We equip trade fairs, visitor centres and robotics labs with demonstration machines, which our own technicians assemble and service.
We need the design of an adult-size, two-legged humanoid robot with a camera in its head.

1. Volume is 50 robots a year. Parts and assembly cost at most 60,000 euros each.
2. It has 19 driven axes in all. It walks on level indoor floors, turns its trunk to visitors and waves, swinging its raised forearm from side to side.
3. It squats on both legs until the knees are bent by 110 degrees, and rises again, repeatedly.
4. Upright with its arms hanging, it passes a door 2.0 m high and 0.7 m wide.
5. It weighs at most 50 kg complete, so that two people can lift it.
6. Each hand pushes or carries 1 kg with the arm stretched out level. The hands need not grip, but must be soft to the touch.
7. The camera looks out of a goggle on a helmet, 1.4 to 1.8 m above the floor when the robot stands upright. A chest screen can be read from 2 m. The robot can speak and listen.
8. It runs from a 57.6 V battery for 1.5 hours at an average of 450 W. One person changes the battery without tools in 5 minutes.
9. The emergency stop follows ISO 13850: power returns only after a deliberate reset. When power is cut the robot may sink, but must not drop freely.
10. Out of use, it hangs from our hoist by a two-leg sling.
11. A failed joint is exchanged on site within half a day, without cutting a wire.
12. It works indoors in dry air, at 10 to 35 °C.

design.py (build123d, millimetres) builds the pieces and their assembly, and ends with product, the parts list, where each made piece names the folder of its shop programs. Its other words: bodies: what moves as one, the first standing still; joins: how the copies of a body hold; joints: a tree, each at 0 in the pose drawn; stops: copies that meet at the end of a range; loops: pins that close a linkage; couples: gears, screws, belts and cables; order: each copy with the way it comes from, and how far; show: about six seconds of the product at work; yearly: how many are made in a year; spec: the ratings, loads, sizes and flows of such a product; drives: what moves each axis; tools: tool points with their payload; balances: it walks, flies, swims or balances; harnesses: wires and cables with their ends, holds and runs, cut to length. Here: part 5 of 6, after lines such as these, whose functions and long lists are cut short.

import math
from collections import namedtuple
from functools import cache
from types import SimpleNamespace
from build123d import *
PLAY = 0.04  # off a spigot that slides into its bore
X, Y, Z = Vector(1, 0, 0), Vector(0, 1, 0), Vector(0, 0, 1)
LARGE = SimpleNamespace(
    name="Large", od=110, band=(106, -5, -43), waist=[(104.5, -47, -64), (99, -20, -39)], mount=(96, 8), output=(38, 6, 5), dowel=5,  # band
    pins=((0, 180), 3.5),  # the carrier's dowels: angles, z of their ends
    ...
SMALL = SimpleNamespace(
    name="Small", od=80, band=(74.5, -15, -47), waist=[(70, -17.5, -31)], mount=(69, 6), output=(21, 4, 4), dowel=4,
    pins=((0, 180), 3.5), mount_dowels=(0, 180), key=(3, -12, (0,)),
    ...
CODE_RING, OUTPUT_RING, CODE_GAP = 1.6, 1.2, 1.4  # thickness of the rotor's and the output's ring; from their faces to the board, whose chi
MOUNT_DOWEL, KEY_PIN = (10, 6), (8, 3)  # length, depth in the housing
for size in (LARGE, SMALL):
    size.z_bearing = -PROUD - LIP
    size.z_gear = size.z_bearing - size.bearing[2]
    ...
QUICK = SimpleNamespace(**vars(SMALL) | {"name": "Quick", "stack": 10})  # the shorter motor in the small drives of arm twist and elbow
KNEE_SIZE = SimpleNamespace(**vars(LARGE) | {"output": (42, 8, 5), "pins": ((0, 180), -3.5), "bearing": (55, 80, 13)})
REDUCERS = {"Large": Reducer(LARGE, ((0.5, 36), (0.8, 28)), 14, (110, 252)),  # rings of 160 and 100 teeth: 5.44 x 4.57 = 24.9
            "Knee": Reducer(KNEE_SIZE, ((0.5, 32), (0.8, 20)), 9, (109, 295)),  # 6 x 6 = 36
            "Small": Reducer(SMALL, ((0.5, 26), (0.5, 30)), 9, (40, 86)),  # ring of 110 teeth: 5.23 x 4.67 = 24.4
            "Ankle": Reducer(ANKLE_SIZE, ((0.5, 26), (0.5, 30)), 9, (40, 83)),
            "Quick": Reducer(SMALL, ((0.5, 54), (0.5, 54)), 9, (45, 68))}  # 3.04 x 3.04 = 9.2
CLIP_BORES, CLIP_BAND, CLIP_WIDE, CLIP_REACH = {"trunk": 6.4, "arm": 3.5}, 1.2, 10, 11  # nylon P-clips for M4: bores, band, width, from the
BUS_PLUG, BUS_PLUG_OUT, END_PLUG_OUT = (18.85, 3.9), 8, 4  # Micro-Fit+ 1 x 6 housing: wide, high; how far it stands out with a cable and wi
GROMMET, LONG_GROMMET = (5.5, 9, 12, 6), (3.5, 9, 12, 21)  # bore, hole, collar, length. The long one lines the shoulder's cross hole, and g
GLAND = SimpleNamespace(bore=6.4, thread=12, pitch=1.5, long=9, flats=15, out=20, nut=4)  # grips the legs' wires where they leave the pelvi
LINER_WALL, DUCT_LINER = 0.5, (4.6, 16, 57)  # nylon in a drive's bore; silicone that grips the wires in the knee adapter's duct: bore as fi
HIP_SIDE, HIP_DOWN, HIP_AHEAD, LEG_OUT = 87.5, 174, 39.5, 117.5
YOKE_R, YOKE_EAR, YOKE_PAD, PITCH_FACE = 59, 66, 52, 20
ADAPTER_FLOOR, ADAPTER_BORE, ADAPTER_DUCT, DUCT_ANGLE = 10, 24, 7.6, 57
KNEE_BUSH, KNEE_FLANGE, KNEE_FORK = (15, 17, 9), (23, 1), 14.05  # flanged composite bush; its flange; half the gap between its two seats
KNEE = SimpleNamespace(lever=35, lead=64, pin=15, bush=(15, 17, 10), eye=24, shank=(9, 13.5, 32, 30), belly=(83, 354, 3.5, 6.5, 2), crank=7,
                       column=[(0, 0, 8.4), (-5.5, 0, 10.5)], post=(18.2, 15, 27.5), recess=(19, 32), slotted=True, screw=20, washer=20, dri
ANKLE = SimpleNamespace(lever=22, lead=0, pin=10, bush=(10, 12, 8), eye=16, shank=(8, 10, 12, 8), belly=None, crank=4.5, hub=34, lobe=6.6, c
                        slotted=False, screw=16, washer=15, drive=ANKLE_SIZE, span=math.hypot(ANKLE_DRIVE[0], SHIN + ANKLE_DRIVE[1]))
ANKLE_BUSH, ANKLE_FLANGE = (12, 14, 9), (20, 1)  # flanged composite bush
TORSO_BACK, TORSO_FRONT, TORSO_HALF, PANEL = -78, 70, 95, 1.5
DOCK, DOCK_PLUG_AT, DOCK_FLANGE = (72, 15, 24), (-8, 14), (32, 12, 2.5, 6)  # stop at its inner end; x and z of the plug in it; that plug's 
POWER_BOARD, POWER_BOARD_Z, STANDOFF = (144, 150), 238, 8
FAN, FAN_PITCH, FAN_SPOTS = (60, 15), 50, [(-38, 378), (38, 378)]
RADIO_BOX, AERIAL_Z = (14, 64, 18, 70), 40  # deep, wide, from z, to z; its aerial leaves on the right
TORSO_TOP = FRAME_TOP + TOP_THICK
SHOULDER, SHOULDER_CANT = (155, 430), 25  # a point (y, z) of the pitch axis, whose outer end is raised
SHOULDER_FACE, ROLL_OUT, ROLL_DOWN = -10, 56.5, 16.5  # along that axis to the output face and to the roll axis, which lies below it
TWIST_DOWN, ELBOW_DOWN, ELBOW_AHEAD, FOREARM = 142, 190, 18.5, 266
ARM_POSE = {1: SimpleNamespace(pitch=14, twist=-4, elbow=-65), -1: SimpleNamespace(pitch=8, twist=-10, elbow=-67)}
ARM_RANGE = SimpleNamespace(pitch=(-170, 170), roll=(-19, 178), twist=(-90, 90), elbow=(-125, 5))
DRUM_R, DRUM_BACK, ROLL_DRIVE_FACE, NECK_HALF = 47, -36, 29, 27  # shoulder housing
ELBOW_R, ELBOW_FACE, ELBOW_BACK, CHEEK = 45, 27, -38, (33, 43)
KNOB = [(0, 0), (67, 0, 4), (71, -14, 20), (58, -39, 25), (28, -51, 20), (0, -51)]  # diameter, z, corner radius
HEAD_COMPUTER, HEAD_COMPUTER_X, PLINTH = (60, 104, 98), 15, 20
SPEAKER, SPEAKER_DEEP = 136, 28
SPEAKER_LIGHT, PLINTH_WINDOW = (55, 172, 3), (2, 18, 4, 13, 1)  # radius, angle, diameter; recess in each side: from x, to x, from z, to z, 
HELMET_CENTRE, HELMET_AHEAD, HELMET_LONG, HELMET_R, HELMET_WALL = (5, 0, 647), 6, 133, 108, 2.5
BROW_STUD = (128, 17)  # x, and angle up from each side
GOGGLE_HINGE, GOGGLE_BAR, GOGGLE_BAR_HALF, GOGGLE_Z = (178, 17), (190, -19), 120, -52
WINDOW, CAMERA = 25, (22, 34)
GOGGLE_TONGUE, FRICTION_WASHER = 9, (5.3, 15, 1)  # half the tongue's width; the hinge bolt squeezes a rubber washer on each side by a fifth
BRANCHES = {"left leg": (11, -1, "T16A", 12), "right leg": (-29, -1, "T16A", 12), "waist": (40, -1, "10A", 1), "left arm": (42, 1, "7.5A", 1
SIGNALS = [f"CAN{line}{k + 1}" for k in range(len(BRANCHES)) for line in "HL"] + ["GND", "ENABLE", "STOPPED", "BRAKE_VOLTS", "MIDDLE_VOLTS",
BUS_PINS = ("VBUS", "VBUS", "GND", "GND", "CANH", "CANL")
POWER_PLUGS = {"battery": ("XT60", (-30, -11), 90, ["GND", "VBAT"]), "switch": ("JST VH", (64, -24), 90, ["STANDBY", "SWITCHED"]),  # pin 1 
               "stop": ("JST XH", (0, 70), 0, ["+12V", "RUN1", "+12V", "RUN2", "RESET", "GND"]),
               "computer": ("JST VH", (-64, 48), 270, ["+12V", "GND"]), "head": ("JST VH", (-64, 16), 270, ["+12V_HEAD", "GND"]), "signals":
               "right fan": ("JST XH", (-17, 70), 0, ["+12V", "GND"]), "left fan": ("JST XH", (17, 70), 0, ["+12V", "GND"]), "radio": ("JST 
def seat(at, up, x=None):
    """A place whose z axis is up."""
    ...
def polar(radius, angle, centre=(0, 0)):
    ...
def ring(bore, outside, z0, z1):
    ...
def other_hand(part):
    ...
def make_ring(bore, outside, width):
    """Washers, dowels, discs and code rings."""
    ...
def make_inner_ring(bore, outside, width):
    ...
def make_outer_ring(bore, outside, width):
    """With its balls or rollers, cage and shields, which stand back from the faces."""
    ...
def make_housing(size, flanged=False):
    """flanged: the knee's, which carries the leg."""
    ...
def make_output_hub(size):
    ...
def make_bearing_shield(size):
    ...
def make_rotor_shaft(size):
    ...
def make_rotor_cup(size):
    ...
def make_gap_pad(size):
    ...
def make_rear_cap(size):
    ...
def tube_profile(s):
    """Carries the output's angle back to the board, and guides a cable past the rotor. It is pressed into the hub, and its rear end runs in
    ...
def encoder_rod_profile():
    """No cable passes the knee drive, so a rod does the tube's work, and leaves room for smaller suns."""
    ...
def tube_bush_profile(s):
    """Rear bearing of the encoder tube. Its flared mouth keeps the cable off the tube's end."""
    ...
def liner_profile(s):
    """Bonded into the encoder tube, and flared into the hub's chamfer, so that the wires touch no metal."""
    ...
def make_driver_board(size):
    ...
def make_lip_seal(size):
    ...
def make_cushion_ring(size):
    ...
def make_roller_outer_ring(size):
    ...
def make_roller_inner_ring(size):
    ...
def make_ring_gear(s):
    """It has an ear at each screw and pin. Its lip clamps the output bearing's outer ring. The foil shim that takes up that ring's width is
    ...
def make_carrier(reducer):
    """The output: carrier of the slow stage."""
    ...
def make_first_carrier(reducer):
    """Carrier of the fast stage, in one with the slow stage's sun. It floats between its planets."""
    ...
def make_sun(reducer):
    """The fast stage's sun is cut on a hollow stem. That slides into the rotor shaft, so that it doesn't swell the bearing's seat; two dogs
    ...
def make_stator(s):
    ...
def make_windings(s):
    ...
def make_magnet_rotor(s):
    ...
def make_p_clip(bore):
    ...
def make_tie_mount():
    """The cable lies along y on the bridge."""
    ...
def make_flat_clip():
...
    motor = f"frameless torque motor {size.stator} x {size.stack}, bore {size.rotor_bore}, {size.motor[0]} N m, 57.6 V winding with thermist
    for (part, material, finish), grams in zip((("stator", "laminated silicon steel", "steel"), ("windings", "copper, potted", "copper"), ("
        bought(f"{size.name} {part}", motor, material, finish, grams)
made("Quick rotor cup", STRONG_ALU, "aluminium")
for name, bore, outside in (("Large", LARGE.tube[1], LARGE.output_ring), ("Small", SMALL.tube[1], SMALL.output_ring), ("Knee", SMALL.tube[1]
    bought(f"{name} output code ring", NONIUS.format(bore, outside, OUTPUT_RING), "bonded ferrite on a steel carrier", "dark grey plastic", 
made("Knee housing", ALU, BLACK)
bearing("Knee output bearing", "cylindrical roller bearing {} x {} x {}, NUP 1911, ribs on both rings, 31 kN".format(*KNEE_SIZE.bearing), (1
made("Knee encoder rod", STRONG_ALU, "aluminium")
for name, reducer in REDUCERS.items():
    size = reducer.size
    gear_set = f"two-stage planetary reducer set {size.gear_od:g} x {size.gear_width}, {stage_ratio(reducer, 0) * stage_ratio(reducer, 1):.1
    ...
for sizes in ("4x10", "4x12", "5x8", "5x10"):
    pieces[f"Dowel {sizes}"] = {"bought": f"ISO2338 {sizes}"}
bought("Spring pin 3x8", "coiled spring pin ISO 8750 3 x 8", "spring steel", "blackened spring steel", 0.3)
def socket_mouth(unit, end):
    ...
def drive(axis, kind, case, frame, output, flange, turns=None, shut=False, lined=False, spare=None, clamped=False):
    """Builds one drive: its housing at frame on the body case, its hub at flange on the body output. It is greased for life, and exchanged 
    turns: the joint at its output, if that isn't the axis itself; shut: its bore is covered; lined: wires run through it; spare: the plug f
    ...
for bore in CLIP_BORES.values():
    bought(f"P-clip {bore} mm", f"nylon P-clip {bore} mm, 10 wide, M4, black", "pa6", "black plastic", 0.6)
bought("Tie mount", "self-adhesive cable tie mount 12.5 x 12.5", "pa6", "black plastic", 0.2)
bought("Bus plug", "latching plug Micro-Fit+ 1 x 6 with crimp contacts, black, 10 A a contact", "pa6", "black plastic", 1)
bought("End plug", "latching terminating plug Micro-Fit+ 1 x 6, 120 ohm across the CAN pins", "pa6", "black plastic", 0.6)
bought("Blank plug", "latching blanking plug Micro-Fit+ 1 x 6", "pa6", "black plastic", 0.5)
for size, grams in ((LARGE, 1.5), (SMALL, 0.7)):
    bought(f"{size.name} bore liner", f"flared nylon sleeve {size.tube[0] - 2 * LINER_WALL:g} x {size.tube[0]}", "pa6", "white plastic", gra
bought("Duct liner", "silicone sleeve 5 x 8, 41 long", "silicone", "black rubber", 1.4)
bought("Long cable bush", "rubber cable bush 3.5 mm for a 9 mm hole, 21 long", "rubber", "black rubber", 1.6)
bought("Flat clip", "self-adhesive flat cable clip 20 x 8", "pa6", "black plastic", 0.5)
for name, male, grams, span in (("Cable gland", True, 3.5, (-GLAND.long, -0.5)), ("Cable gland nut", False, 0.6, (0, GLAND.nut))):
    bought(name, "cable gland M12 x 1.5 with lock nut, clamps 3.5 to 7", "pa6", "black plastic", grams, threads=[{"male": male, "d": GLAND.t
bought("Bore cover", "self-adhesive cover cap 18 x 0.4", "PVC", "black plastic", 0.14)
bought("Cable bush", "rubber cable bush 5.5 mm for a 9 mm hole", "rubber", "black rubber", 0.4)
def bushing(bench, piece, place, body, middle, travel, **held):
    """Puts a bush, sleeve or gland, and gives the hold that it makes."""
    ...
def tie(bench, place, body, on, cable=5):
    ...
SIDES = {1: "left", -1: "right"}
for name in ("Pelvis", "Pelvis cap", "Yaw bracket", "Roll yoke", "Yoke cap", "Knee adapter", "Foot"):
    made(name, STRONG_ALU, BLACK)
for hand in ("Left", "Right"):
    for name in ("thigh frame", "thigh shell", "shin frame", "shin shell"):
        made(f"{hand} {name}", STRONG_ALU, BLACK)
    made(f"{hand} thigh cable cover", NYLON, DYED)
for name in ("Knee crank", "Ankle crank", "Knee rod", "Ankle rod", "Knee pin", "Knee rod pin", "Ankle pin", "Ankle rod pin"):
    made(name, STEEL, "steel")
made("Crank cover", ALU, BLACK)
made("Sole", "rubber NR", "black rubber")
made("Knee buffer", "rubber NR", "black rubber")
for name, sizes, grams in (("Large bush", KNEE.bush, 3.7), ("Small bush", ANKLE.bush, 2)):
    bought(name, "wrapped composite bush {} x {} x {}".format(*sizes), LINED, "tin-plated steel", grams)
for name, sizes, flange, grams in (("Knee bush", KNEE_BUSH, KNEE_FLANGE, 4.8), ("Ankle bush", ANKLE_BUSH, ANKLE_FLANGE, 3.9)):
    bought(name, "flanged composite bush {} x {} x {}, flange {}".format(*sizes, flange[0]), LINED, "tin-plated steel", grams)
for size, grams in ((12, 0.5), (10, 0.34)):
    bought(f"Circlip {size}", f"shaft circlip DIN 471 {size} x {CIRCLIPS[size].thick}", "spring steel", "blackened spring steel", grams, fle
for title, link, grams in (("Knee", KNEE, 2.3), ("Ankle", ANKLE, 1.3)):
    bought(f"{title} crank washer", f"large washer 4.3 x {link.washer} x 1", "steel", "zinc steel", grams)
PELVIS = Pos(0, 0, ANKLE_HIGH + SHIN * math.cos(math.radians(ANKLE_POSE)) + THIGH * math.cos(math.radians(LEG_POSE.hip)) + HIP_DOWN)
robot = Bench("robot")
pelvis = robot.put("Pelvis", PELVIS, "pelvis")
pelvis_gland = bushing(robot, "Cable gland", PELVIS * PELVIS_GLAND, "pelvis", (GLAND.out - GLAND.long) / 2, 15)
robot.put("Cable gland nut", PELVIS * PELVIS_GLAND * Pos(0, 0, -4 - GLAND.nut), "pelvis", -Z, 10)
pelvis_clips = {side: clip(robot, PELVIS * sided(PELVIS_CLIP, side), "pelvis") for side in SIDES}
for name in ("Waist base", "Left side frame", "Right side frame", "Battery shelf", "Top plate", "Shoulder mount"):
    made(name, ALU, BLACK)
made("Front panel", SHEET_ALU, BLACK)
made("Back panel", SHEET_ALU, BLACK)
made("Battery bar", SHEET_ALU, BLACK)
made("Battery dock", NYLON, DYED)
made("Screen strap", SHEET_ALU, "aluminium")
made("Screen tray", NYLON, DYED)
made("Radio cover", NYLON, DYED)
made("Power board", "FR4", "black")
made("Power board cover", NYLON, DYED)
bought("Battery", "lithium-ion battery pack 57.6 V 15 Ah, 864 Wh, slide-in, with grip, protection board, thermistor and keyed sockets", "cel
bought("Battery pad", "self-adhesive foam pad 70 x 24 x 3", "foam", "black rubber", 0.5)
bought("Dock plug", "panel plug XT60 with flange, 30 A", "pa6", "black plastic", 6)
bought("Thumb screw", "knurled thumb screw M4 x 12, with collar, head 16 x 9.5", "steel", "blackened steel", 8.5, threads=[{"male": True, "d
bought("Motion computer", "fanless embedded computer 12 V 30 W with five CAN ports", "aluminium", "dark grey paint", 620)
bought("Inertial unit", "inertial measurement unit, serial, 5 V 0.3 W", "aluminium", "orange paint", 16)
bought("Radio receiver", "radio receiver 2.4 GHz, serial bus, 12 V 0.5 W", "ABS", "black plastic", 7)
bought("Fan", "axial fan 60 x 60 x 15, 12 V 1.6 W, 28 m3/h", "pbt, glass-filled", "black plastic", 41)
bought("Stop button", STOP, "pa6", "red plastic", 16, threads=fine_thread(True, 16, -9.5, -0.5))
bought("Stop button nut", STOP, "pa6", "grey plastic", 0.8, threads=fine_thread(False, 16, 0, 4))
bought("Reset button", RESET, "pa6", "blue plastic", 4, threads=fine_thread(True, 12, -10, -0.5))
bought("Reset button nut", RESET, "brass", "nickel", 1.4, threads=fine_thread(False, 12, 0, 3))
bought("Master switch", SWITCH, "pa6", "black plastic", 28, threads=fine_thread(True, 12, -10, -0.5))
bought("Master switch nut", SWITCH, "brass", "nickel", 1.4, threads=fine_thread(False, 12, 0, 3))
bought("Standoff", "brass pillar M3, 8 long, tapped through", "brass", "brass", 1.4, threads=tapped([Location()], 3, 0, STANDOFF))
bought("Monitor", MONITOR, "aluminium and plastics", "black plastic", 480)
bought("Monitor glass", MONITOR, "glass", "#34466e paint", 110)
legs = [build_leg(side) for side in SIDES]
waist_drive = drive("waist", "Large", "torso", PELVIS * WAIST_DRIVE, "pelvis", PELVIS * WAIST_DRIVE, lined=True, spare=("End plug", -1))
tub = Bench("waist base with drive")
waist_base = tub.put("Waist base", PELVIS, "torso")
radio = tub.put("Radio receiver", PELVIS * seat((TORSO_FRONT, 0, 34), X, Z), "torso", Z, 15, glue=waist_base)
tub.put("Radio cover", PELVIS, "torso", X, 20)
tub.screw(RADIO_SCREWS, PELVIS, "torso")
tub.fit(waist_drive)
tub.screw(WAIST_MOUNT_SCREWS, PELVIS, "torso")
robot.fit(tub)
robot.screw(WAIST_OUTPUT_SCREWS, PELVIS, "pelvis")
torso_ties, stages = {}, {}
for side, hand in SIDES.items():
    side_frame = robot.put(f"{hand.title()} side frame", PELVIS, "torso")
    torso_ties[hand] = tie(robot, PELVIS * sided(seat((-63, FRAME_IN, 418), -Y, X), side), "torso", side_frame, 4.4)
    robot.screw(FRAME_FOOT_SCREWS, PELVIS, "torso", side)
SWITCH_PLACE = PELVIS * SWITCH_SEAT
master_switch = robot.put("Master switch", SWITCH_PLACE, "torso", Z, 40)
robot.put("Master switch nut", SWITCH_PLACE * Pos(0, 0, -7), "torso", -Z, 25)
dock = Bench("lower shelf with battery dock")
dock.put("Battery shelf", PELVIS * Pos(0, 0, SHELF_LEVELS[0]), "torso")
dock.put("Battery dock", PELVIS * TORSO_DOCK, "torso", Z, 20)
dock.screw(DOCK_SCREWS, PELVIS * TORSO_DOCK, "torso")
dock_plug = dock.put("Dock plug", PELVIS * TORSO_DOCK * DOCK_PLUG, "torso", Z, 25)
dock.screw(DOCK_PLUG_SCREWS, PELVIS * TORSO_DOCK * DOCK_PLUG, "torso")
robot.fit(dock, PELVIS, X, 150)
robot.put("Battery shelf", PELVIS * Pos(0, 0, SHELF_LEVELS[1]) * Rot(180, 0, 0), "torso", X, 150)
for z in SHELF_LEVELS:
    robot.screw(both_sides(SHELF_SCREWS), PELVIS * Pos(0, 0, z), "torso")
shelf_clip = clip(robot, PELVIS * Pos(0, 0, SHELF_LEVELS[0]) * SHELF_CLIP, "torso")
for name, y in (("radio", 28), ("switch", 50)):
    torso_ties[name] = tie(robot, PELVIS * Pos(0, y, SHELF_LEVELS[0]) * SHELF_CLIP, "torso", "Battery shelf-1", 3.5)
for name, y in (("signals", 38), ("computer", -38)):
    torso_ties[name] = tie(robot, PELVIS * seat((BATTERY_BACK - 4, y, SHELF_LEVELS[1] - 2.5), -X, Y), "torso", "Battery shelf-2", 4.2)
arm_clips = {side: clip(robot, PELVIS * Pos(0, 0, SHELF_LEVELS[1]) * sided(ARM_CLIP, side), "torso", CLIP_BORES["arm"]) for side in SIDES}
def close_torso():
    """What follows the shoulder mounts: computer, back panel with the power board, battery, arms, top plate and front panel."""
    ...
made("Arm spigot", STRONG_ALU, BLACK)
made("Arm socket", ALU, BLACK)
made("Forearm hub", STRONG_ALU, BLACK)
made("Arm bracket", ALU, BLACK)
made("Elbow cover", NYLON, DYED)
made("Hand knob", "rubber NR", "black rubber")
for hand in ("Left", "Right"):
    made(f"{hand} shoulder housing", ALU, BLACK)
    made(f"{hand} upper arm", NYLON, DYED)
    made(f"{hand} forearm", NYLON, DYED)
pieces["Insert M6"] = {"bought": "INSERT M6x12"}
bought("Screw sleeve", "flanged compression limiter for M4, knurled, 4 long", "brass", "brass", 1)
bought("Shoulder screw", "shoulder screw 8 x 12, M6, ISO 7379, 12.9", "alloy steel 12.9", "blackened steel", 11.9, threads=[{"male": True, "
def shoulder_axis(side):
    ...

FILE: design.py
def build_arm(side):
    n, hand, out, pose = SIDES[side], SIDES[side].title(), Y * side, ARM_POSE[side]
    arm = SimpleNamespace(side=side)
    arm.housing = housing = shoulder_axis(side) * Rot(0, pose.pitch, 0) * Pos(0, side * ROLL_OUT, -ROLL_DOWN)
    arm.bracket = bracket = housing * Rot(-side * SHOULDER_CANT, 0, 0)
    arm.upper = upper = bracket * Pos(0, 0, -TWIST_DOWN) * Rot(0, 0, pose.twist)
    fore = upper * Pos(ELBOW_AHEAD, 0, -ELBOW_DOWN) * Rot(0, pose.elbow, 0)
    at = lambda frame, place: frame * sided(place, side)
    hinge(f"{n} shoulder pitch", "torso", f"{n} shoulder", shoulder_axis(side) * Pos(out * SHOULDER_FACE), Y, ARM_RANGE.pitch, pose.pitch)
    hinge(f"{n} shoulder roll", f"{n} shoulder", f"{n} arm bracket", bracket * Pos(ROLL_DRIVE_FACE, 0, 0), X * side, ARM_RANGE.roll)
    hinge(f"{n} arm twist", f"{n} arm bracket", f"{n} upper arm", upper, Z, ARM_RANGE.twist, pose.twist)
    hinge(f"{n} elbow", f"{n} upper arm", f"{n} forearm", fore * Pos(out * ELBOW_FACE), Y, ARM_RANGE.elbow, pose.elbow)
    arm.pitch_drive = drive(f"{n} shoulder pitch", "Small", "torso", at(PELVIS, TORSO_SHOULDER), f"{n} shoulder", at(housing, HOUSING_PITCH), lined=True, spare=("Blank plug", side))
    arm.roll_drive = drive(f"{n} shoulder roll", "Small", f"{n} shoulder", housing * HOUSING_ROLL, f"{n} arm bracket", bracket * HOUSING_ROLL, shut=True)
    arm.twist_drive = drive(f"{n} arm twist", "Quick", f"{n} arm bracket", bracket * CUP_TWIST, f"{n} upper arm", upper * ARM_TWIST, shut=True, spare=("Blank plug", side), clamped=True)
    arm.elbow_drive = drive(f"{n} elbow", "Quick", f"{n} upper arm", at(upper, ARM_ELBOW), f"{n} forearm", at(fore, FOREARM_ELBOW), spare=("End plug", side))

    mount = Bench(f"{n} shoulder mount with drive")
    mount.put("Shoulder mount", arm.pitch_drive.frame, "torso")
    mount.fit(arm.pitch_drive, arm.pitch_drive.frame, -Z)
    mount.screw(SHOULDER_PITCH_SCREWS, arm.pitch_drive.frame, "torso")
    robot.fit(mount, PELVIS, out, 40)
    robot.screw(MOUNT_BASE_SCREWS, PELVIS, "torso", side)
    mounted = len(robot.steps)

    body = f"{n} shoulder"
    robot.put("Arm spigot", at(housing, HOUSING_PITCH), body, Z, 20)
    robot.screw(SPIGOT_OUTPUT_SCREWS, at(housing, HOUSING_PITCH), body)
    arm.drum = robot.put(f"{hand} shoulder housing", housing, body, out, 30)
    robot.screw(spigot_screws(HOUSING_PITCH), housing, body, side)
    arm.outlet = bushing(robot, "Long cable bush", at(housing, HOUSING_OUTLET), body, 1 - LONG_GROMMET[3] / 2, 25, press=arm.drum)
    robot.fit(arm.roll_drive, housing, -X)
    robot.screw(SHOULDER_ROLL_SCREWS, housing, body)
    body = f"{n} arm bracket"
    cup = robot.put("Arm bracket", bracket, body, X, 30, clamp=arm.twist_drive.housing)
    robot.screw(ARM_BRACKET_SCREWS, bracket, body)
    robot.fit(arm.twist_drive, bracket, -Z, 80)
    robot.screw(CUP_SCREWS, bracket, body)
    arm.cup_tie = tie(robot, at(bracket, CUP_TIE), body, cup, 6)

    body = f"{n} upper arm"
    robot.put("Arm spigot", upper * ARM_TWIST, body, Z, 20)
    robot.screw(SPIGOT_OUTPUT_SCREWS, upper * ARM_TWIST, body)
    lined = Bench(f"{n} upper arm with socket and sleeves")
    shell = lined.put(f"{hand} upper arm", upper, body)
    lined.put("Arm socket", upper * ARM_TWIST, body, -Z, 25, glue=shell)
    for place in ELBOW_MOUNT_SCREWS.places:
        lined.put("Screw sleeve", at(upper, place), body, Z, 10, press=shell)  # knurled and melted in
    lined.screw(UPPER_ARM_SHELL_SCREWS, upper, body, side)
    robot.fit(lined, upper, -Z, 30)
    robot.screw(spigot_screws(ARM_TWIST), upper, body, beyond=18, aside=-X * 150)
    arm.inlet = bushing(robot, "Cable bush", upper * ARM_INLET, body, -2, 10, press=shell)
    robot.fit(arm.elbow_drive, upper, -out, 72)
    robot.screw(ELBOW_MOUNT_SCREWS, upper, body, side)
    arm.open_elbow = robot.steps[-1]["put"][0]
    robot.put("Elbow cover", at(upper, ELBOW_COVER), body, Z, 15)
    robot.screw(ELBOW_COVER_SCREWS, at(upper, ELBOW_COVER), body)

    body = f"{n} forearm"
    lower = Bench(f"{n} forearm with screws")
    tube = lower.put(f"{hand} forearm", fore, body)
    lower.screw(FOREARM_SHELL_SCREWS, fore, body, side)
    robot.fit(lower, fore, out, 90)
    robot.put("Forearm hub", at(fore, FOREARM_ELBOW), body, Z, 25, glue=tube)
    robot.screw(FOREARM_SCREWS, fore, body, side)
    robot.put("Insert M6", fore * HAND * KNOB_SEAT, body, Z, 15, press=tube)  # knurled and melted in
    arm.tool = {"on": robot.put("Hand knob", fore * HAND, body, -Z, 20), "at": point(fore * HAND, 0, 0, KNOB[-1][1]), "payload_kg": 1}
    robot.put("Shoulder screw", fore * HAND * KNOB_SEAT, body, Z, 60)
    arm.steps, robot.steps[mounted:] = robot.steps[mounted:], []  # they follow the battery; to change it in service, the left arm is raised
    return arm


arms = [build_arm(side) for side in SIDES]


made("Neck post", SHEET_ALU, "aluminium")
for name in ("Plinth", "Helmet", "Left helmet rail", "Right helmet rail", "Shroud", "Goggle mount", "Goggle bridge", "Goggle body"):
    made(name, NYLON, DYED)
SPEAKERPHONE = "USB speakerphone 136 mm, 5 V 3 W"
bought("Head computer", "mini computer 12 V 25 W, USB-C with display output, Ethernet", "aluminium", "grey paint", 640, threads=tapped([Pos(0, s.position.Y, 0) for s in HEAD_COMPUTER_SCREWS.places], 4, 0, 9))
bought("Speakerphone", SPEAKERPHONE, "ABS", "black plastic", 300)
bought("Speakerphone key", SPEAKERPHONE, "ABS", "white plastic", 0.05)
bought("Speakerphone light", SPEAKERPHONE, "PC", "red plastic", 0.01)
bought("Lifting eye", "eye bolt DIN580 M8, 140 kg, stainless A2", "stainless steel", "stainless steel", 47, threads=[{"male": True, "d": 8, "pitch": 1.25, "from": [0, 0, -13], "to": [0, 0, 0]}])
for name in ("Left loop patch", "Right loop patch", "Crown loop patch"):
    bought(name, f"self-adhesive loop fabric patch for helmets, {name.split()[0].lower()}", "fabric", "black felt", 3)
bought("Window", "flat glass window 25 x 3, coated", "glass", "clear glass", 3.7)
bought("Friction washer", "self-adhesive rubber washer {} x {} x {}".format(*FRICTION_WASHER), "rubber NBR", "black rubber", 0.2)
bought("Camera", "USB bullet camera 22 x 34, 5 V 1 W, fixed focus, with lead", "aluminium", "black plastic", 24)
bought("Helmet stud", "self-adhesive stud cap 9 mm", "brass", "nickel", 0.7)
pieces["Lock nut M5"] = {"bought": "ISO7040 M5"}
HEAD_PC = PELVIS * Pos(HEAD_COMPUTER_X, 0, TORSO_TOP + PLINTH)
HEAD = PELVIS * Pos(HELMET_CENTRE)
FACE = PELVIS * seat((HEAD_COMPUTER_X + HEAD_COMPUTER[0] / 2, 0, TORSO_TOP + SPEAKER / 2), X, Y)


def build_top():
    top = Bench("top plate with head computer")
    top.put("Top plate", PELVIS, "torso")
    top.put("Inertial unit", PELVIS * TORSO_IMU, "torso", Z, 20)
    top.screw(IMU_SCREWS, PELVIS * TORSO_IMU, "torso")
    top.put("Plinth", HEAD_PC * Pos(0, 0, -PLINTH), "torso", Z, 20)
    top.put("Head computer", HEAD_PC, "torso", Z, 20)
    top.screw(HEAD_COMPUTER_SCREWS, PELVIS, "torso")
    return top


close_torso()
for eye in EYE_BOLTS:
    robot.put("Lifting eye", PELVIS * eye, "torso", Z, 20)
for post in NECK_POSTS:
    robot.put("Neck post", PELVIS * post, "torso", Z, 20)
    robot.screw(POST_FOOT_SCREWS, PELVIS * post, "torso")
speakerphone = copy("Speakerphone", FACE, "torso")
keys = [copy("Speakerphone key", FACE * Pos(*polar(54, 200 + 13 * k), SPEAKER_DEEP), "torso") for k in range(6)]
robot.step([speakerphone, *keys, copy("Speakerphone light", FACE * Pos(*polar(*SPEAKER_LIGHT[:2]), SPEAKER_DEEP), "torso")], FACE, Z, 30)
joins.append([speakerphone, "Head computer-1", "glue"])  # by acrylic foam tape

hat = Bench("helmet with goggle")
helmet = hat.put("Helmet", HEAD, "torso")
for side, hand in SIDES.items():
    hat.put(f"{hand.title()} helmet rail", HEAD, "torso", Y * side, 40)
    hat.screw(RAIL_SCREWS, HEAD, "torso", side)
    patch = hat.put(f"{hand.title()} loop patch", HEAD, "torso", Y * side, 40, glue=helmet)
    hat.put("Helmet stud", HEAD * sided(on_skull(2, 22, 1.52), side), "torso", Z, 10, glue=patch)
    hat.put("Helmet stud", HEAD * sided(on_skull(*BROW_STUD, 0.02), side), "torso", Z, 10, glue=helmet)
hat.put("Crown loop patch", HEAD, "torso", Z, 30, glue=helmet)
hat.put("Shroud", HEAD, "torso", X, 50)
hat.screw(SHROUD_SCREWS, HEAD, "torso")
hat.put("Goggle mount", HEAD, "torso", X, 30)
hat.screw(GOGGLE_MOUNT_SCREWS, HEAD, "torso")
goggle = Bench("goggle")
goggle_body = goggle.put("Goggle body", HEAD, "torso")
for front, _, _ in TUBE_FRONTS:
    goggle.put("Window", HEAD * front * Pos(0, 0, -8), "torso", Z, 15, glue=goggle_body)
CAMERA_PLACE = HEAD * TUBE_FRONTS[0][0] * Pos(0, 0, -10 - CAMERA[1])
camera = goggle.put("Camera", CAMERA_PLACE, "torso", -Z, 90, glue=goggle_body)
bridge = goggle.put("Goggle bridge", HEAD, "torso", Z, 30)
goggle.screw(GOGGLE_SCREWS, HEAD, "torso")
for side in SIDES:
    goggle.put("Friction washer", HEAD * seat((GOGGLE_HINGE[0], side * GOGGLE_TONGUE, GOGGLE_HINGE[1]), Y * side), "torso", Z, 12, glue=bridge)
hat.fit(goggle, HEAD, X, 60)
hat.screw(HINGE_BOLT, HEAD, "torso")
hat.put("Lock nut M5", HEAD * seat((GOGGLE_HINGE[0], 19, GOGGLE_HINGE[1]), Y), "torso", Z, 12)
robot.fit(hat, HEAD, Z, 150)
for post in NECK_POSTS:
    robot.screw(POST_TOP_SCREWS, PELVIS * post, "torso")


# Supply rails
#   VBAT       57.6 V (48 to 67), 32 A time-lag fuse on AWG12 silicone (38 A): battery, 16S lithium-ion with its own protection; it slides onto the dock's plug, and is charged at its outer end
#   VBUS       behind two transistor switches in series. The computer's enable line reaches each through its own relay, which the stop button drops and only the reset button pulls in.
#              The first switch ramps the bus up. 8 A on average, 18 A in a brisk walk. Braking charges the battery; above 72 V a chopper burns it: 14.4 A behind a 20 A fuse
#   VBUS1..5   legs 16 A time-lag and waist 10 A on two AWG18 PTFE and two contacts a pole (20 A), arms 7.5 A on one (10 A), each with a twisted CAN pair to the motion computer.
#              The drivers hold a leg to 12 A r.m.s. and 30 A for a second, and the robot to 25 and 55 A: under twice the time-lag fuses' ratings, which these bear for 5 s
#   +12V       3.3 A converter behind the master switch: motion computer 2.5 A, two fans 0.13 A each, stop relays, chopper, radio receiver
#   +12V_HEAD  3.3 A converter: head computer, which gives 5 V by USB to monitor, speakerphone and camera
#   on each driver board: 12 V for the gates, 5 V for the encoders, and 3.3 V for controller and CAN, all from VBUS
# Each motor's three leads and the two pins of its thermistor are soldered into its own driver board, which also carries both encoders.
# There are no brakes: when the bus is cut, the drivers live on what their motors generate and short the windings, so that the robot sinks onto its knee buffers.
#   legs: harness Leg trunk to hip yaw, then from drive to drive by the harnesses named after hip roll, hip pitch, knee and ankle
#   waist: harness Waist. Arms: harnesses named after shoulder, and twist and elbow
#   each CAN pair is terminated in the motion computer and by the end plug in its last drive: ankle, waist or elbow
#   stop and reset buttons, master switch, fans and radio: harnesses of those names to the power board. Inertial unit: to the motion computer
# All bus harnesses are crimped, numbered and tested on the bench. Where a housing is fitted in place, the bare contacts are threaded and then clicked into it.
# Wires that twist lie loose in liners and near the axis, for 170 mm in shoulder and waist and 85 in the hip: 990, 780 and 740 degrees a metre at the ends of the ranges, where a 1.7 mm wire bears 1060
WRAPPED, BUS_WIRE, CONTACT_AMPS = "spiral", "AWG18 PTFE flex black", 10
CAN_PAIR = {"kind": "2x0.14 PTFE twisted pair robot cable", "d": 1.6}


def drive_plug(unit, end):
    """The socket that lies anticlockwise (1) or clockwise (-1) about a drive's output."""
    return {"board": unit.board, "ref": "J2" if end > 0 else "J1", "out": way(unit.frame * Rot(0, 0, end * unit.size.socket_angle), X), "amps": CONTACT_AMPS, "keyed": "both sockets of a drive are wired alike"}


def outer_plug(unit, end, after):
    """A drive's plug that shows outside, and is pushed in after the step that puts a copy."""
    plug = robot.put("Bus plug", socket_mouth(unit, end), unit.case, X, 20, snap=unit.board)
    robot.steps.insert(1 + next(k for k, step in enumerate(robot.steps) if after in step.get("put", ())), robot.steps.pop())
    return drive_plug(unit, end) | {"drawn": plug}


def board_plug(name):
    end = {"board": "Power board-1", "ref": f"J{[*BRANCHES, *POWER_PLUGS].index(name) + 1}", "keyed": "by label and cut length"}
    return end | ({"out": [0, 0, BRANCHES[name][1]], "amps": CONTACT_AMPS} if name in BRANCHES else {})


def port(unit, ports, name):
    kind, place = ports[name]
    place = places[unit][0] * place
    return {"on": f"{unit}-1", "by": kind, "at": point(place, 0, 0, 0), "out": way(place, Z), "row": way(place, X)}


def wire_end(on, by, frame, at, out, **more):
    return {"on": on, "by": by, "at": point(frame, *at), "out": way(frame, Vector(out).normalized()), **more}


def led(frame, side, *points):
    return [point(frame, x, side * y, z) for x, y, z in points]

def bus(amps, *legs, doubled=True):
    """Supply and twisted CAN pair of drives. Each leg: its two ends, and the branch if it starts at the power board.
    doubled: it takes both contacts of each pole; if not, a second leg takes the second contacts."""
    wires, pairs = [], []
    for k, (start, end, *branch) in enumerate(legs or ["ab"]):
        nets = [f"{net}{[*BRANCHES].index(*branch) + 1}>{net}" if branch and net != "GND" else net for net in BUS_PINS]
        wires += [[nets[pin - 1], f"{start}.{pin}", f"{end}.{pin}", BUS_WIRE, amps / (1 + doubled)] for pin in ((1, 2, 3, 4) if doubled else (1 + k, 3 + k))]
        pairs.append(CAN_PAIR | {"from": start, "to": end, "cores": [[nets[pin - 1], str(pin), str(pin), "black", 0.05] for pin in (5, 6)]})
    return {"wires": wires, "cables": pairs}


def pin_to_pin(nets, size, amps, colours=("red", "black", "white", "yellow")):
    return [[net, f"a.{k + 1}", f"b.{k + 1}", f"{size} {colours[k % len(colours)]}", amps] for k, net in enumerate(nets)]


def harness(name, after, a, b, via, cover=None, holds={}, **content):
    """A harness of one run, from the end a to the end b."""
    run = ["a", *via, "b"]
    harnesses.append({"name": name, "ends": {"a": a, "b": b}, "holds": holds, "runs": [{"via": run, "cover": cover} if cover else run], **({"after": after} if after else {}), **content})


def ready_made(kind, d, amps):
    return [{"kind": kind, "d": d, "from": "a", "to": "b", "amps": amps}]


def wire_leg(leg):
    s, n, plug = leg.side, SIDES[leg.side].title(), lambda unit, end: outer_plug(unit, end, leg.open_thigh)
    harness(f"{n} hip roll", leg.open_thigh, plug(leg.yaw_drive, s), plug(leg.roll_drive, s),
            [64, *led(PELVIS, s, (-72, 102, -19), (-76, 86, -32)), "clip", 135, *led(leg.yaw, s, (-84, -8, 100), (-120, -2, 92), (-122, 4, 66)), "tie",
             135, *led(leg.yaw, s, (-112, -8, 12), (-112, -42, 2), (-108, -70, 14), (-101, -68, 30))], WRAPPED, {"clip": pelvis_clips[s], "tie": leg.roll_tie}, **bus(12))
    harness(f"{n} hip pitch", leg.open_thigh, plug(leg.roll_drive, -s), plug(leg.pitch_drive, -s),
            [100, *led(leg.yaw, s, (-90, -34, 72), (-56, -42, 74)), "tie", 172, *led(leg.roll, s, (-15, -52, 72), (30, -62, 76), (60, -57, 64))], WRAPPED, {"tie": leg.bracket_tie}, **bus(12))
    duct = lambda radius, angle, y: (radius * math.sin(math.radians(angle)), PITCH_FACE - LEG_OUT + y, -radius * math.cos(math.radians(angle)))
    harness(f"{n} knee", leg.duct["by"], plug(leg.pitch_drive, s) | {"after": leg.open_thigh}, plug(leg.knee_drive, -s) | {"fitted_in_place": True, "after": leg.open_thigh},
            [80, *led(leg.roll, s, (71, -53, -8), (66, -59, -34), (48, -62, -42)), "tie", 152, *led(leg.roll, s, (14, -68, -14), (3, -67, -3), (0, -50, 0), (0, -20, 0), (0, 14, 0)), "duct",
             76, *led(leg.thigh, s, duct(70, 52, 7), duct(75, 38, 11), duct(70, 24, 15))], holds={"tie": leg.pitch_tie, "duct": leg.duct}, **bus(10))
    # The ankle's cable runs down inside the thigh, but crosses the knee outside, on its inner side
    ties = {f"tie {k}": hold for k, hold in enumerate([*leg.thigh_ties, leg.knee_tie], 1)}
    harness(f"{n} ankle", leg.open_thigh, plug(leg.knee_drive, s) | {"fitted_in_place": True}, plug(leg.ankle_drive, -s) | {"fitted_in_place": True},
            [160, *led(leg.thigh, s, (-25, -74, -76), (-14, -54, -74), (-8, -36, -69), (-6, -20, -75), (8, -18, -100)), "tie 1", 92, "tie 2", 97, "tie 3", 100, *led(leg.thigh, s, (14, -20, -338), (14, -29, -364)), "tie 4",
             122, *led(leg.shin, s, (10, -46, -42))], "braid", ties, **bus(4))


def wire_arm(arm):
    s, n, plug = arm.side, SIDES[arm.side].title(), lambda unit, end: outer_plug(unit, end, arm.open_elbow)
    branch = f"{SIDES[s]} arm"
    harnesses.append({
        "name": f"{n} shoulder", "after": arm.open_elbow,
        "ends": {"board": board_plug(branch), "pitch": drive_plug(arm.pitch_drive, -s), "roll": plug(arm.roll_drive, s) | {"fitted_in_place": True}},
        "holds": {"tie": torso_ties[SIDES[s]], "clip": arm_clips[s], "bush": arm.outlet},
        "runs": [["board", 110, *led(PELVIS, s, (-54, 50, 344), (-52, 72, 378)), "tie", 92, *led(PELVIS, s, (-57, 72, 448), (-37, 68, 457)), "pitch"],
                 ["board", 72, *led(PELVIS, s, (-58, 34, 338), (-42, 12, 344)), "clip",
                  200, *led(PELVIS, s, (-2, 14, 354)), *led(arm.pitch_drive.frame, s, (0, 0, -110), (0, 0, -68), (0, 0, -35), (0, 0, 2)), "bush",  # loose wires, which bear the twist
                  82, *led(arm.housing, s, (-53, -50, 28), (-48, -38, 52), (-35, -29, 53)), "roll"]],
        **bus(4, ("board", "pitch", branch), ("board", "roll", branch), doubled=False)})
    harnesses.append({
        "name": f"{n} twist and elbow", "after": arm.open_elbow,
        "ends": {"roll": plug(arm.roll_drive, -s), "twist": plug(arm.twist_drive, -s), "elbow": drive_plug(arm.elbow_drive, -s) | {"fitted_in_place": True}},
        "holds": {"fork": {"at": point(arm.housing, -54, s * 22, 38), "along": way(arm.housing, (-0.6, -0.4 * s, -0.7))}, "cup": arm.cup_tie, "bush": arm.inlet},
        "runs": [["roll", 48, "fork"],
                 {"via": ["fork", 218, *led(arm.bracket, s, (-84, -8, 8), (-102, -26, -34), (-82, -38, -78)), "twist"], "cover": WRAPPED},
                 {"via": ["fork", 232, *led(arm.bracket, s, (-92, 16, 12), (-108, 30, -30), (-84, 39, -64), (-46, 39, -80)), "cup", 250, *led(arm.bracket, s, (-18, 52, -158), (28, 58, -180), (66, 32, -174), (60, 4, -176)), "bush"], "cover": WRAPPED},
                 ["bush", 127, *led(arm.upper, s, (16, 0, -58), (3, -6, -85), (0, -20, -115)), "elbow"]],
        **bus(2, ("roll", "twist"), ("roll", "elbow"), doubled=False)})


def wire_torso():
    at, inside, closed = lambda *points: led(PELVIS, 1, *points), stages["open torso"], stages["top on"]
    nets, either_way = lambda name: POWER_PLUGS[name][-1], {"keyed": "wired pin to pin, so it fits either way round"}
    harnesses.append({
        "name": "Leg trunk", "after": inside, "holds": {"shelf": shelf_clip, "pelvis": pelvis_gland},
        "ends": {SIDES[s]: board_plug(f"{SIDES[s]} leg") for s in SIDES} | {f"{SIDES[leg.side]} yaw": outer_plug(leg.yaw_drive, -leg.side, inside) | {"fitted_in_place": True} for leg in legs},
        "runs": [["left", 68, *at((-56, 8, 135)), "shelf"], ["right", 78, *at((-58, -24, 134), (-40, -6, 131)), "shelf"],
                 ["shelf", 245, *at((1, 0, 120), (0, 0, 88), (0, 0, 50), (0, 0, 8), (-2, 0, -30), (-24, 0, -58)), "pelvis"],  # loose wires, which bear the twist
                 *[{"via": ["pelvis", 135, *led(PELVIS, s, (-102, 10, -57), (-98, 32, -32), (-74, 53, -16)), f"{SIDES[s]} yaw"], "cover": "braid"} for s in SIDES]],
        **bus(12, *[(n, f"{n} yaw", f"{n} leg") for n in SIDES.values()])})
    harness("Waist", inside, board_plug("waist"), drive_plug(waist_drive, 1), [85, *at((-66, 34, 120), (-68, 25, 92))], **bus(5, ("a", "b", "waist")))
    dock_end = wire_end("Battery-1", "XT60", places["Dock plug"][0], (0, 0, -DOCK[1]), -Z, drawn=dock_plug, row=[1, 0, 0])
    harness("Battery", inside, board_plug("battery") | {"out": [0, -1, 0]}, dock_end, [128, *at((-56, -75, 219), (-42, -88, 192), (-22, -98, 168))], wires=pin_to_pin(nets("battery"), "AWG12 silicone", 25, ("black",)))
    harnesses.append({
        "name": "Stop and reset", "after": stages["back panel"], "holds": {"tie": torso_ties["stop"]},
        "ends": {"a": board_plug("stop"), "b": wire_end("Stop button-1", "solder", places["Stop button"][0], (0, 0, -34), -Z, pitch=3.5, row=[0, 1, 0]),
                 "reset": wire_end("Reset button-1", "solder", places["Reset button"][0], (0, 0, -18), -Z, pitch=5, row=[0, 1, 0])},
        "runs": [{"via": run, "cover": "twisted"} for run in (["a", 88, *at((-45, 0, 322), (-64, 0, 350)), "tie", 95, *at((-58, 0, 408), (-30, 0, 426)), "b"], ["tie", 100, *at((-62, 2, 408), (-44, 24, 424)), "reset"])],
        "wires": pin_to_pin(nets("stop")[:4], "AWG22", 0.2, ("red", "yellow")) + [[net, f"a.{k + 4}", f"reset.{k}", "AWG22 blue", 0.2] for k, net in enumerate(nets("stop")[4:], 1)]})
    harness("Master switch", inside, board_plug("switch"), wire_end(master_switch, "solder", SWITCH_PLACE, (0, 0, -22), -Z, pitch=6, row=[0, 0, 1]),
            [112, *at((-34, 64, 200), (-34, 54, 145)), "tie", 75, *at((36, 48, 126))], "twisted", {"tie": torso_ties["switch"]}, wires=pin_to_pin(nets("switch"), "AWG20", 1.6, ("red", "orange")))
    harness("Radio", inside, board_plug("radio"), wire_end(radio, "lead", places["Radio receiver"][0], (11, 0, 5), X),
            [108, *at((-44, 64, 180), (-44, 44, 152), (-34, 29, 136)), "tie", 145, *at((24, 24, 124), (52, 10, 102), (61, 2, 72), (68, 0, 58))], "twisted", {"tie": torso_ties["radio"]}, wires=pin_to_pin(nets("radio"), "AWG24", 0.1))
    harness("Aerial", radio, wire_end(radio, "lead", PELVIS, (TORSO_FRONT + 3, -17, AERIAL_Z), -Y), {"by": "open", "body": "torso", "at": point(PELVIS, TORSO_FRONT + 3, -36, 67), "out": [0, -1, 0]},
            [56, *at((73, -34, AERIAL_Z), (73, -45, 53))], wires=pin_to_pin(["AERIAL"], "AWG22", 0.01))
    for fan, (s, n) in zip((2, 1), SIDES.items()):
        harness(f"{n.title()} fan", stages["back panel"], board_plug(f"{n} fan"), wire_end(f"Fan-{fan}", "lead", PELVIS, (INNER_BACK + 9, s * 16, FAN_SPOTS[0][1] - FAN[0] / 2), -Z),
                [55, *at((-48, s * 17, 318), (-62, s * 16, 334))], wires=pin_to_pin(nets(f"{n} fan"), "AWG24", 0.2))
    harness("Computer supply", inside, board_plug("computer"), port("Motion computer", COMPUTER_PORTS, "power"),
            [64, *at((-36, -60, 296), (-33, -42, 314)), "tie", 95, *at((-30, -34, 370), (-10, -26, 391))], "twisted", {"tie": torso_ties["computer"]}, wires=pin_to_pin(nets("computer"), "AWG20", 2.5))
    harness("Signals", inside, board_plug("signals"), port("Motion computer", COMPUTER_PORTS, "signals"),
            [80, *at((-36, 62, 284), (-33, 42, 312)), "tie", 100, *at((-32, 34, 370), (-12, 25, 391))], "twisted", {"tie": torso_ties["signals"]}, wires=pin_to_pin(SIGNALS, "AWG26", 0.05, ("white", "blue")))
    harness("Inertial unit", closed, port("Motion computer", COMPUTER_PORTS, "inertial") | either_way, port("Inertial unit", IMU_PORTS, "serial") | either_way, [80, *at((0, -15, 422), (-7, -3, 452))], "twisted",
            wires=pin_to_pin(["+5V", "GND", "TX>RX", "RX>TX"], "AWG28", 0.1))
    harness("Network", closed, port("Motion computer", COMPUTER_PORTS, "network"), port("Head computer", HEAD_PORTS, "network"), [175, *at((-20, 13, 420), (-26, 15, 452), (-52, 18, 472), (-64, 18, 515))], cables=ready_made("slim Cat6 patch cable", 3.6, 0.1))

    # The head's supply parts at a coupling that hangs in the right window
    coupling = lambda up: {"by": "XT60", "body": "torso", "at": point(PELVIS, -10, -88, 265), "out": [-0.28 * up, 0, 0.96 * up], "row": [0.96, 0, 0.28]}
    # Pin 1 is plus at the board and in the barrel plug, whose centre it is, and minus in the coupling
    white_pair = lambda plug, xt: [[net, f"{plug}.{k}", f"{xt}.{3 - k}", "AWG18 silicone white", 3.1] for k, net in enumerate(nets("head"), 1)]
    harness("Head feed", inside, board_plug("head"), coupling(-1) | {"mates": "Head supply.a"}, [115, *at((-38, -70, 248), (-34, -88, 226), (-16, -92, 214), (-2, -89, 228))], wires=white_pair("a", "b"))
    harness("Head supply", closed, coupling(1) | {"mates": "Head feed.b"}, port("Head computer", HEAD_PORTS, "power"),
            [300, *at((-20, -88, 308), (-32, -72, 322), (-36, -56, 345), (-40, -44, 410), (-52, -20, 472), (-56, -20, 515))], wires=white_pair("b", "a"))
    for name, source, x, high, low, lengths in (("picture", "picture", -70, 560, 305, (235, 325)), ("power", "monitor", -62, 520, 289, (185, 335))):
        taped = {"by": "tape", "on": "Right side frame-1", "at": point(PELVIS, x, -TORSO_HALF - 2, 400), "along": [0, 0, 1]}
        harness(f"Monitor {name}", None, port("Head computer", HEAD_PORTS, source), port("Monitor", MONITOR_PORTS, name),
                [lengths[0], *at((-25, -104, high + 8), (x + 6, -104, high - 50)), "tape", lengths[1], *at((x + 8, -102, low + 35), (-10, -106, low), (60, -120, low), (96, -166, low), (116, -186, low))],
                holds={"tape": taped}, cables=ready_made("black USB-C cable", 3.6, 1.6))
    harness("Speakerphone", None, port("Head computer", HEAD_PORTS, "speaker"), wire_end(speakerphone, "lead", FACE * Rot(0, 0, -30), (SPEAKER / 2, 0, 12), X),
            [105, *at((14, 92, 522), (42, 90, 502))], cables=ready_made("black USB cable", 3, 0.6))
    harness("Camera", None, port("Head computer", HEAD_PORTS, "camera"), wire_end(camera, "lead", CAMERA_PLACE, (0, 0, 0), -Z),
            [220, *at((22, 27, 640), (70, 27, 630), (120, 27, 598), (150, 27, 595))], cables=ready_made("black USB cable", 3, 0.2))


for leg, arm in zip(legs, arms):
    wire_leg(leg)
    wire_arm(arm)
wire_torso()

if __name__ == "__main__":
    assembly = Compound(children=[
        *copies("Large housing", make_housing(LARGE)),  # Large housing
        *copies("Large output hub", make_output_hub(LARGE)),  # Large output hub
        *copies("Large bearing shield", make_bearing_shield(LARGE)),  # Large bearing shield
        *copies("Large rotor shaft", make_rotor_shaft(LARGE)),  # Large rotor shaft
        *copies("Large rotor cup", make_rotor_cup(LARGE)),  # Large rotor cup
        *copies("Large rear cap", make_rear_cap(LARGE)),  # Large rear cap
        *copies("Large encoder tube", make_turned(tube_profile(LARGE))),  # Large encoder tube
        *copies("Large tube bush", make_turned(tube_bush_profile(LARGE))),  # Large tube bush
        *copies("Large gap pad", make_gap_pad(LARGE)),  # Large gap pad
        *copies("Large driver board", make_driver_board(LARGE)),  # Large driver board
        *copies("Large stator", make_stator(LARGE)),  # Large stator
        *copies("Large windings", make_windings(LARGE)),  # Large windings
        *copies("Large magnet rotor", make_magnet_rotor(LARGE)),  # Large magnet rotor
        *copies("Large output bearing outer ring", make_roller_outer_ring(LARGE)),  # Large output bearing outer ring
        *copies("Large output bearing inner ring", make_roller_inner_ring(LARGE)),  # Large output bearing inner ring
        *copies("Large rotor bearing outer ring", make_outer_ring(*LARGE.rotor_bearing)),  # Large rotor bearing outer ring
        *copies("Large rotor bearing inner ring", make_inner_ring(*LARGE.rotor_bearing)),  # Large rotor bearing inner ring
        *copies("Large lip seal", make_lip_seal(LARGE)),  # Large lip seal
        *copies("Large cushion ring", make_cushion_ring(LARGE)),  # Large cushion ring
        *copies("Large rotor code ring", make_ring(*LARGE.code_ring, CODE_RING)),  # Large rotor code ring
        *copies("Large output code ring", make_ring(LARGE.tube[1] + PLAY, LARGE.output_ring, OUTPUT_RING)),  # Large output code ring
        *copies("Small housing", make_housing(SMALL)),  # Small housing
        *copies("Small output hub", make_output_hub(SMALL)),  # Small output hub
        *copies("Small bearing shield", make_bearing_shield(SMALL)),  # Small bearing shield
        *copies("Small rotor shaft", make_rotor_shaft(SMALL)),  # Small rotor shaft
        *copies("Small rotor cup", make_rotor_cup(SMALL)),  # Small rotor cup
        *copies("Small rear cap", make_rear_cap(SMALL)),  # Small rear cap
        *copies("Small encoder tube", make_turned(tube_profile(SMALL))),  # Small encoder tube
        *copies("Small tube bush", make_turned(tube_bush_profile(SMALL))),  # Small tube bush
        *copies("Small gap pad", make_gap_pad(SMALL)),  # Small gap pad
        *copies("Small driver board", make_driver_board(SMALL)),  # Small driver board
        *copies("Small stator", make_stator(SMALL)),  # Small stator
        *copies("Small windings", make_windings(SMALL)),  # Small windings
        *copies("Small magnet rotor", make_magnet_rotor(SMALL)),  # Small magnet rotor
        *copies("Small output bearing outer ring", make_roller_outer_ring(SMALL)),  # Small output bearing outer ring
        *copies("Small output bearing inner ring", make_roller_inner_ring(SMALL)),  # Small output bearing inner ring
        *copies("Small rotor bearing outer ring", make_outer_ring(*SMALL.rotor_bearing)),  # Small rotor bearing outer ring
        *copies("Small rotor bearing inner ring", make_inner_ring(*SMALL.rotor_bearing)),  # Small rotor bearing inner ring
        *copies("Small lip seal", make_lip_seal(SMALL)),  # Small lip seal
        *copies("Small cushion ring", make_cushion_ring(SMALL)),  # Small cushion ring
        *copies("Small rotor code ring", make_ring(*SMALL.code_ring, CODE_RING)),  # Small rotor code ring
        *copies("Small output code ring", make_ring(SMALL.tube[1] + PLAY, SMALL.output_ring, OUTPUT_RING)),  # Small output code ring
        *copies("Knee housing", make_housing(LARGE, flanged=True)),  # Knee housing
        *copies("Knee output bearing outer ring", make_outer_ring(*KNEE_SIZE.bearing)),  # Knee output bearing outer ring
        *copies("Knee output bearing inner ring", make_inner_ring(*KNEE_SIZE.bearing)),  # Knee output bearing inner ring
        *copies("Knee encoder rod", make_turned(encoder_rod_profile())),  # Knee encoder rod
        *copies("Knee output code ring", make_ring(SMALL.tube[1] + PLAY, LARGE.output_ring, OUTPUT_RING)),  # Knee output code ring
        *copies("Large ring gear", make_ring_gear(LARGE)),  # Large ring gear
        *copies("Large planet carrier", make_carrier(REDUCERS["Large"])),  # Large planet carrier
        *copies("Large first carrier", make_first_carrier(REDUCERS["Large"])),  # Large first carrier
        *copies("Large sun", make_sun(REDUCERS["Large"])),  # Large sun
        *copies("Knee ring gear", make_ring_gear(LARGE)),  # Knee ring gear
        *copies("Knee planet carrier", make_carrier(REDUCERS["Knee"])),  # Knee planet carrier
        *copies("Knee first carrier", make_first_carrier(REDUCERS["Knee"])),  # Knee first carrier
        *copies("Knee sun", make_sun(REDUCERS["Knee"])),  # Knee sun
        *copies("Small ring gear", make_ring_gear(SMALL)),  # Small ring gear
        *copies("Small planet carrier", make_carrier(REDUCERS["Small"])),  # Small planet carrier
        *copies("Small first carrier", make_first_carrier(REDUCERS["Small"])),  # Small first carrier
        *copies("Small sun", make_sun(REDUCERS["Small"])),  # Small sun
        *copies("Ankle ring gear", make_ring_gear(SMALL)),  # Ankle ring gear
        *copies("Ankle planet carrier", make_carrier(REDUCERS["Ankle"])),  # Ankle planet carrier
        *copies("Ankle first carrier", make_first_carrier(REDUCERS["Ankle"])),  # Ankle first carrier
        *copies("Ankle sun", make_sun(REDUCERS["Ankle"])),  # Ankle sun
        *copies("Quick rotor cup", make_rotor_cup(QUICK)),  # Quick rotor cup
        *copies("Quick stator", make_stator(QUICK)),  # Quick stator
        *copies("Quick windings", make_windings(QUICK)),  # Quick windings
        *copies("Quick magnet rotor", make_magnet_rotor(QUICK)),  # Quick magnet rotor
        *copies("Quick ring gear", make_ring_gear(SMALL)),  # Quick ring gear
        *copies("Quick planet carrier", make_carrier(REDUCERS["Quick"])),  # Quick planet carrier
        *copies("Quick first carrier", make_first_carrier(REDUCERS["Quick"])),  # Quick first carrier
        *copies("Quick sun", make_sun(REDUCERS["Quick"])),  # Quick sun
        *copies("P-clip 6.4 mm", make_p_clip(CLIP_BORES["trunk"])),  # P-clip 6.4 mm
        *copies("P-clip 3.5 mm", make_p_clip(CLIP_BORES["arm"])),  # P-clip 3.5 mm
        *copies("Flat clip", make_flat_clip()),  # Flat clip
        *copies("Tie mount", make_tie_mount()),  # Tie mount
        *copies("Cable bush", make_grommet(*GROMMET)),  # Cable bush
        *copies("Long cable bush", make_grommet(*LONG_GROMMET)),  # Long cable bush
        *copies("Cable gland", make_gland()),  # Cable gland
        *copies("Cable gland nut", make_nut(GLAND.thread, GLAND.flats + 2, GLAND.nut)),  # Cable gland nut
        *copies("Large bore liner", make_turned(liner_profile(LARGE))),  # Large bore liner
        *copies("Small bore liner", make_turned(liner_profile(SMALL))),  # Small bore liner
        *copies("Duct liner", make_turned(ring(DUCT_LINER[0], ADAPTER_DUCT + 0.1, *DUCT_LINER[1:]))),  # Duct liner
        *copies("Bus plug", make_bus_plug(BUS_PLUG_OUT)),  # Bus plug
        *copies("End plug", make_bus_plug(END_PLUG_OUT)),  # End plug
        *copies("Blank plug", make_bus_plug(END_PLUG_OUT)),  # Blank plug
        *copies("Bore cover", make_ring(0, 18, 0.4)),  # Bore cover
        *copies("Pelvis", make_pelvis()),  # Pelvis
        *copies("Pelvis cap", make_pelvis_cap()),  # Pelvis cap
        *copies("Yaw bracket", make_yaw_bracket()),  # Yaw bracket
        *copies("Roll yoke", make_roll_yoke()),  # Roll yoke
        *copies("Yoke cap", make_yoke_cap()),  # Yoke cap
        *copies("Knee adapter", make_knee_adapter()),  # Knee adapter
        *copies("Crank cover", make_crank_cover()),  # Crank cover
        *copies("Foot", make_foot()),  # Foot
        *copies("Sole", make_sole()),  # Sole
        *copies("Left thigh frame", make_thigh_frame()),  # Left thigh frame
        *copies("Right thigh frame", other_hand(make_thigh_frame())),  # Right thigh frame
        *copies("Left thigh shell", make_thigh_shell()),  # Left thigh shell
        *copies("Right thigh shell", other_hand(make_thigh_shell())),  # Right thigh shell
        *copies("Left shin frame", make_shin_frame()),  # Left shin frame
        *copies("Right shin frame", other_hand(make_shin_frame())),  # Right shin frame
        *copies("Left shin shell", make_shin_shell()),  # Left shin shell
        *copies("Right shin shell", other_hand(make_shin_shell())),  # Right shin shell
        *copies("Left thigh cable cover", make_thigh_bulge()),  # Left thigh cable cover
        *copies("Right thigh cable cover", other_hand(make_thigh_bulge())),  # Right thigh cable cover
        *copies("Knee crank", make_crank(KNEE)),  # Knee crank
        *copies("Knee buffer", make_knee_buffer()),  # Knee buffer
        *copies("Knee rod", make_rod(KNEE)),  # Knee rod
        *copies("Ankle crank", make_crank(ANKLE)),  # Ankle crank
        *copies("Ankle rod", make_rod(ANKLE)),  # Ankle rod
        *copies("Knee pin", make_turned(knee_pin_profile())),  # Knee pin
        *copies("Knee rod pin", make_turned(knee_rod_pin_profile())),  # Knee rod pin
        *copies("Ankle pin", make_turned(foot_pin_profile(ANKLE_BUSH[0]))),  # Ankle pin
        *copies("Ankle rod pin", make_turned(foot_pin_profile(ANKLE.pin))),  # Ankle rod pin
        *copies("Circlip 12", make_circlip(12)),  # Circlip 12
        *copies("Circlip 10", make_circlip(10)),  # Circlip 10
        *copies("Knee bush", make_flanged_bush(*KNEE_BUSH, *KNEE_FLANGE)),  # Knee bush
        *copies("Ankle bush", make_flanged_bush(*ANKLE_BUSH, *ANKLE_FLANGE)),  # Ankle bush
        *copies("Dowel 4x10", make_ring(0, 4, 10)),  # Dowel 4x10
        *copies("Dowel 4x12", make_ring(0, 4, 12)),  # Dowel 4x12
        *copies("Dowel 5x8", make_ring(0, 5, 8)),  # Dowel 5x8
        *copies("Dowel 5x10", make_ring(0, 5, 10)),  # Dowel 5x10
        *copies("Spring pin 3x8", make_ring(1.8, SMALL.key[0] + 0.1, KEY_PIN[0])),  # Spring pin 3x8
        *copies("Large bush", make_bush(*KNEE.bush)),  # Large bush
        *copies("Small bush", make_bush(*ANKLE.bush)),  # Small bush
        *copies("Knee crank washer", make_ring(4.3, KNEE.washer, 1)),  # Knee crank washer
        *copies("Ankle crank washer", make_ring(4.3, ANKLE.washer, 1)),  # Ankle crank washer
        *copies("Waist base", make_waist_base()),  # Waist base
        *copies("Battery shelf", make_battery_shelf()),  # Battery shelf
        *copies("Top plate", make_top_plate()),  # Top plate
        *copies("Shoulder mount", make_shoulder_mount()),  # Shoulder mount
        *copies("Front panel", make_front_panel()),  # Front panel
        *copies("Back panel", make_back_panel()),  # Back panel
        *copies("Screen strap", make_screen_strap()),  # Screen strap
        *copies("Screen tray", make_screen_tray()),  # Screen tray
        *copies("Radio cover", make_radio_cover()),  # Radio cover
        *copies("Power board", make_power_board()),  # Power board
        *copies("Power board cover", make_power_board_cover()),  # Power board cover
        *copies("Monitor", make_monitor()),  # Monitor
        *copies("Monitor glass", make_monitor_glass()),  # Monitor glass
        *copies("Motion computer", make_motion_computer()),  # Motion computer
        *copies("Inertial unit", make_inertial_unit()),  # Inertial unit
        *copies("Fan", make_fan()),  # Fan
        *copies("Stop button", make_stop_button()),  # Stop button
        *copies("Master switch", make_master_switch()),  # Master switch
        *copies("Left side frame", make_side_frame(hatch=True)),  # Left side frame
        *copies("Right side frame", other_hand(make_side_frame())),  # Right side frame

        *copies("Battery", make_battery()),  # Battery
        *copies("Battery dock", make_battery_dock()),  # Battery dock
        *copies("Dock plug", make_dock_plug()),  # Dock plug
        *copies("Battery bar", make_battery_bar()),  # Battery bar
        *copies("Thumb screw", make_thumb_screw()),  # Thumb screw
        *copies("Battery pad", make_block(70, 24, 3)),  # Battery pad
        *copies("Radio receiver", make_block(22, 34, 8)),  # Radio receiver
        *copies("Stop button nut", make_nut(16, 20, 4)),  # Stop button nut
        *copies("Reset button", make_reset_button()),  # Reset button
        *copies("Reset button nut", make_nut(12, 14, 3)),  # Reset button nut
        *copies("Master switch nut", make_nut(12, 14, 3)),  # Master switch nut
        *copies("Standoff", make_nut(3, 5.5, STANDOFF)),  # Standoff
        *copies("Arm spigot", make_arm_spigot()),  # Arm spigot
        *copies("Arm socket", make_arm_socket()),  # Arm socket
        *copies("Screw sleeve", make_limiter()),  # Screw sleeve
        *copies("Forearm hub", make_forearm_hub()),  # Forearm hub
        *copies("Shoulder screw", make_shoulder_screw()),  # Shoulder screw
        *copies("Arm bracket", make_arm_bracket()),  # Arm bracket
        *copies("Elbow cover", make_elbow_cover()),  # Elbow cover
        *copies("Hand knob", make_hand_knob()),  # Hand knob
        *copies("Left shoulder housing", make_shoulder_housing()),  # Left shoulder housing
        *copies("Right shoulder housing", other_hand(make_shoulder_housing())),  # Right shoulder housing
        *copies("Left upper arm", make_upper_arm()),  # Left upper arm
        *copies("Right upper arm", other_hand(make_upper_arm())),  # Right upper arm
        *copies("Left forearm", make_forearm()),  # Left forearm
        *copies("Right forearm", other_hand(make_forearm())),  # Right forearm
        *copies("Insert M6", make_ring(6, 7, -12)),  # Insert M6
        *copies("Neck post", make_neck_post()),  # Neck post
        *copies("Plinth", make_plinth()),  # Plinth
        *copies("Head computer", make_head_computer()),  # Head computer
        *copies("Speakerphone", make_speakerphone()),  # Speakerphone
        *copies("Helmet", make_helmet()),  # Helmet
        *copies("Shroud", make_shroud()),  # Shroud
        *copies("Goggle mount", make_goggle_mount()),  # Goggle mount
        *copies("Goggle bridge", make_goggle_bridge()),  # Goggle bridge
        *copies("Goggle body", make_goggle_body()),  # Goggle body
        *copies("Left helmet rail", make_helmet_rail()),  # Left helmet rail
        *copies("Right helmet rail", other_hand(make_helmet_rail())),  # Right helmet rail
        *copies("Left loop patch", make_side_patch()),  # Left loop patch
        *copies("Right loop patch", other_hand(make_side_patch())),  # Right loop patch
        *copies("Crown loop patch", make_crown_patch()),  # Crown loop patch
        *copies("Speakerphone key", make_ring(0, 9, 0.8)),  # Speakerphone key
        *copies("Speakerphone light", make_ring(0, SPEAKER_LIGHT[2], 0.8)),  # Speakerphone light
        *copies("Lifting eye", make_eye_bolt()),  # Lifting eye
        *copies("Window", make_ring(0, WINDOW, 3)),  # Window
        *copies("Friction washer", make_ring(*FRICTION_WASHER)),  # Friction washer
        *copies("Camera", make_camera()),  # Camera
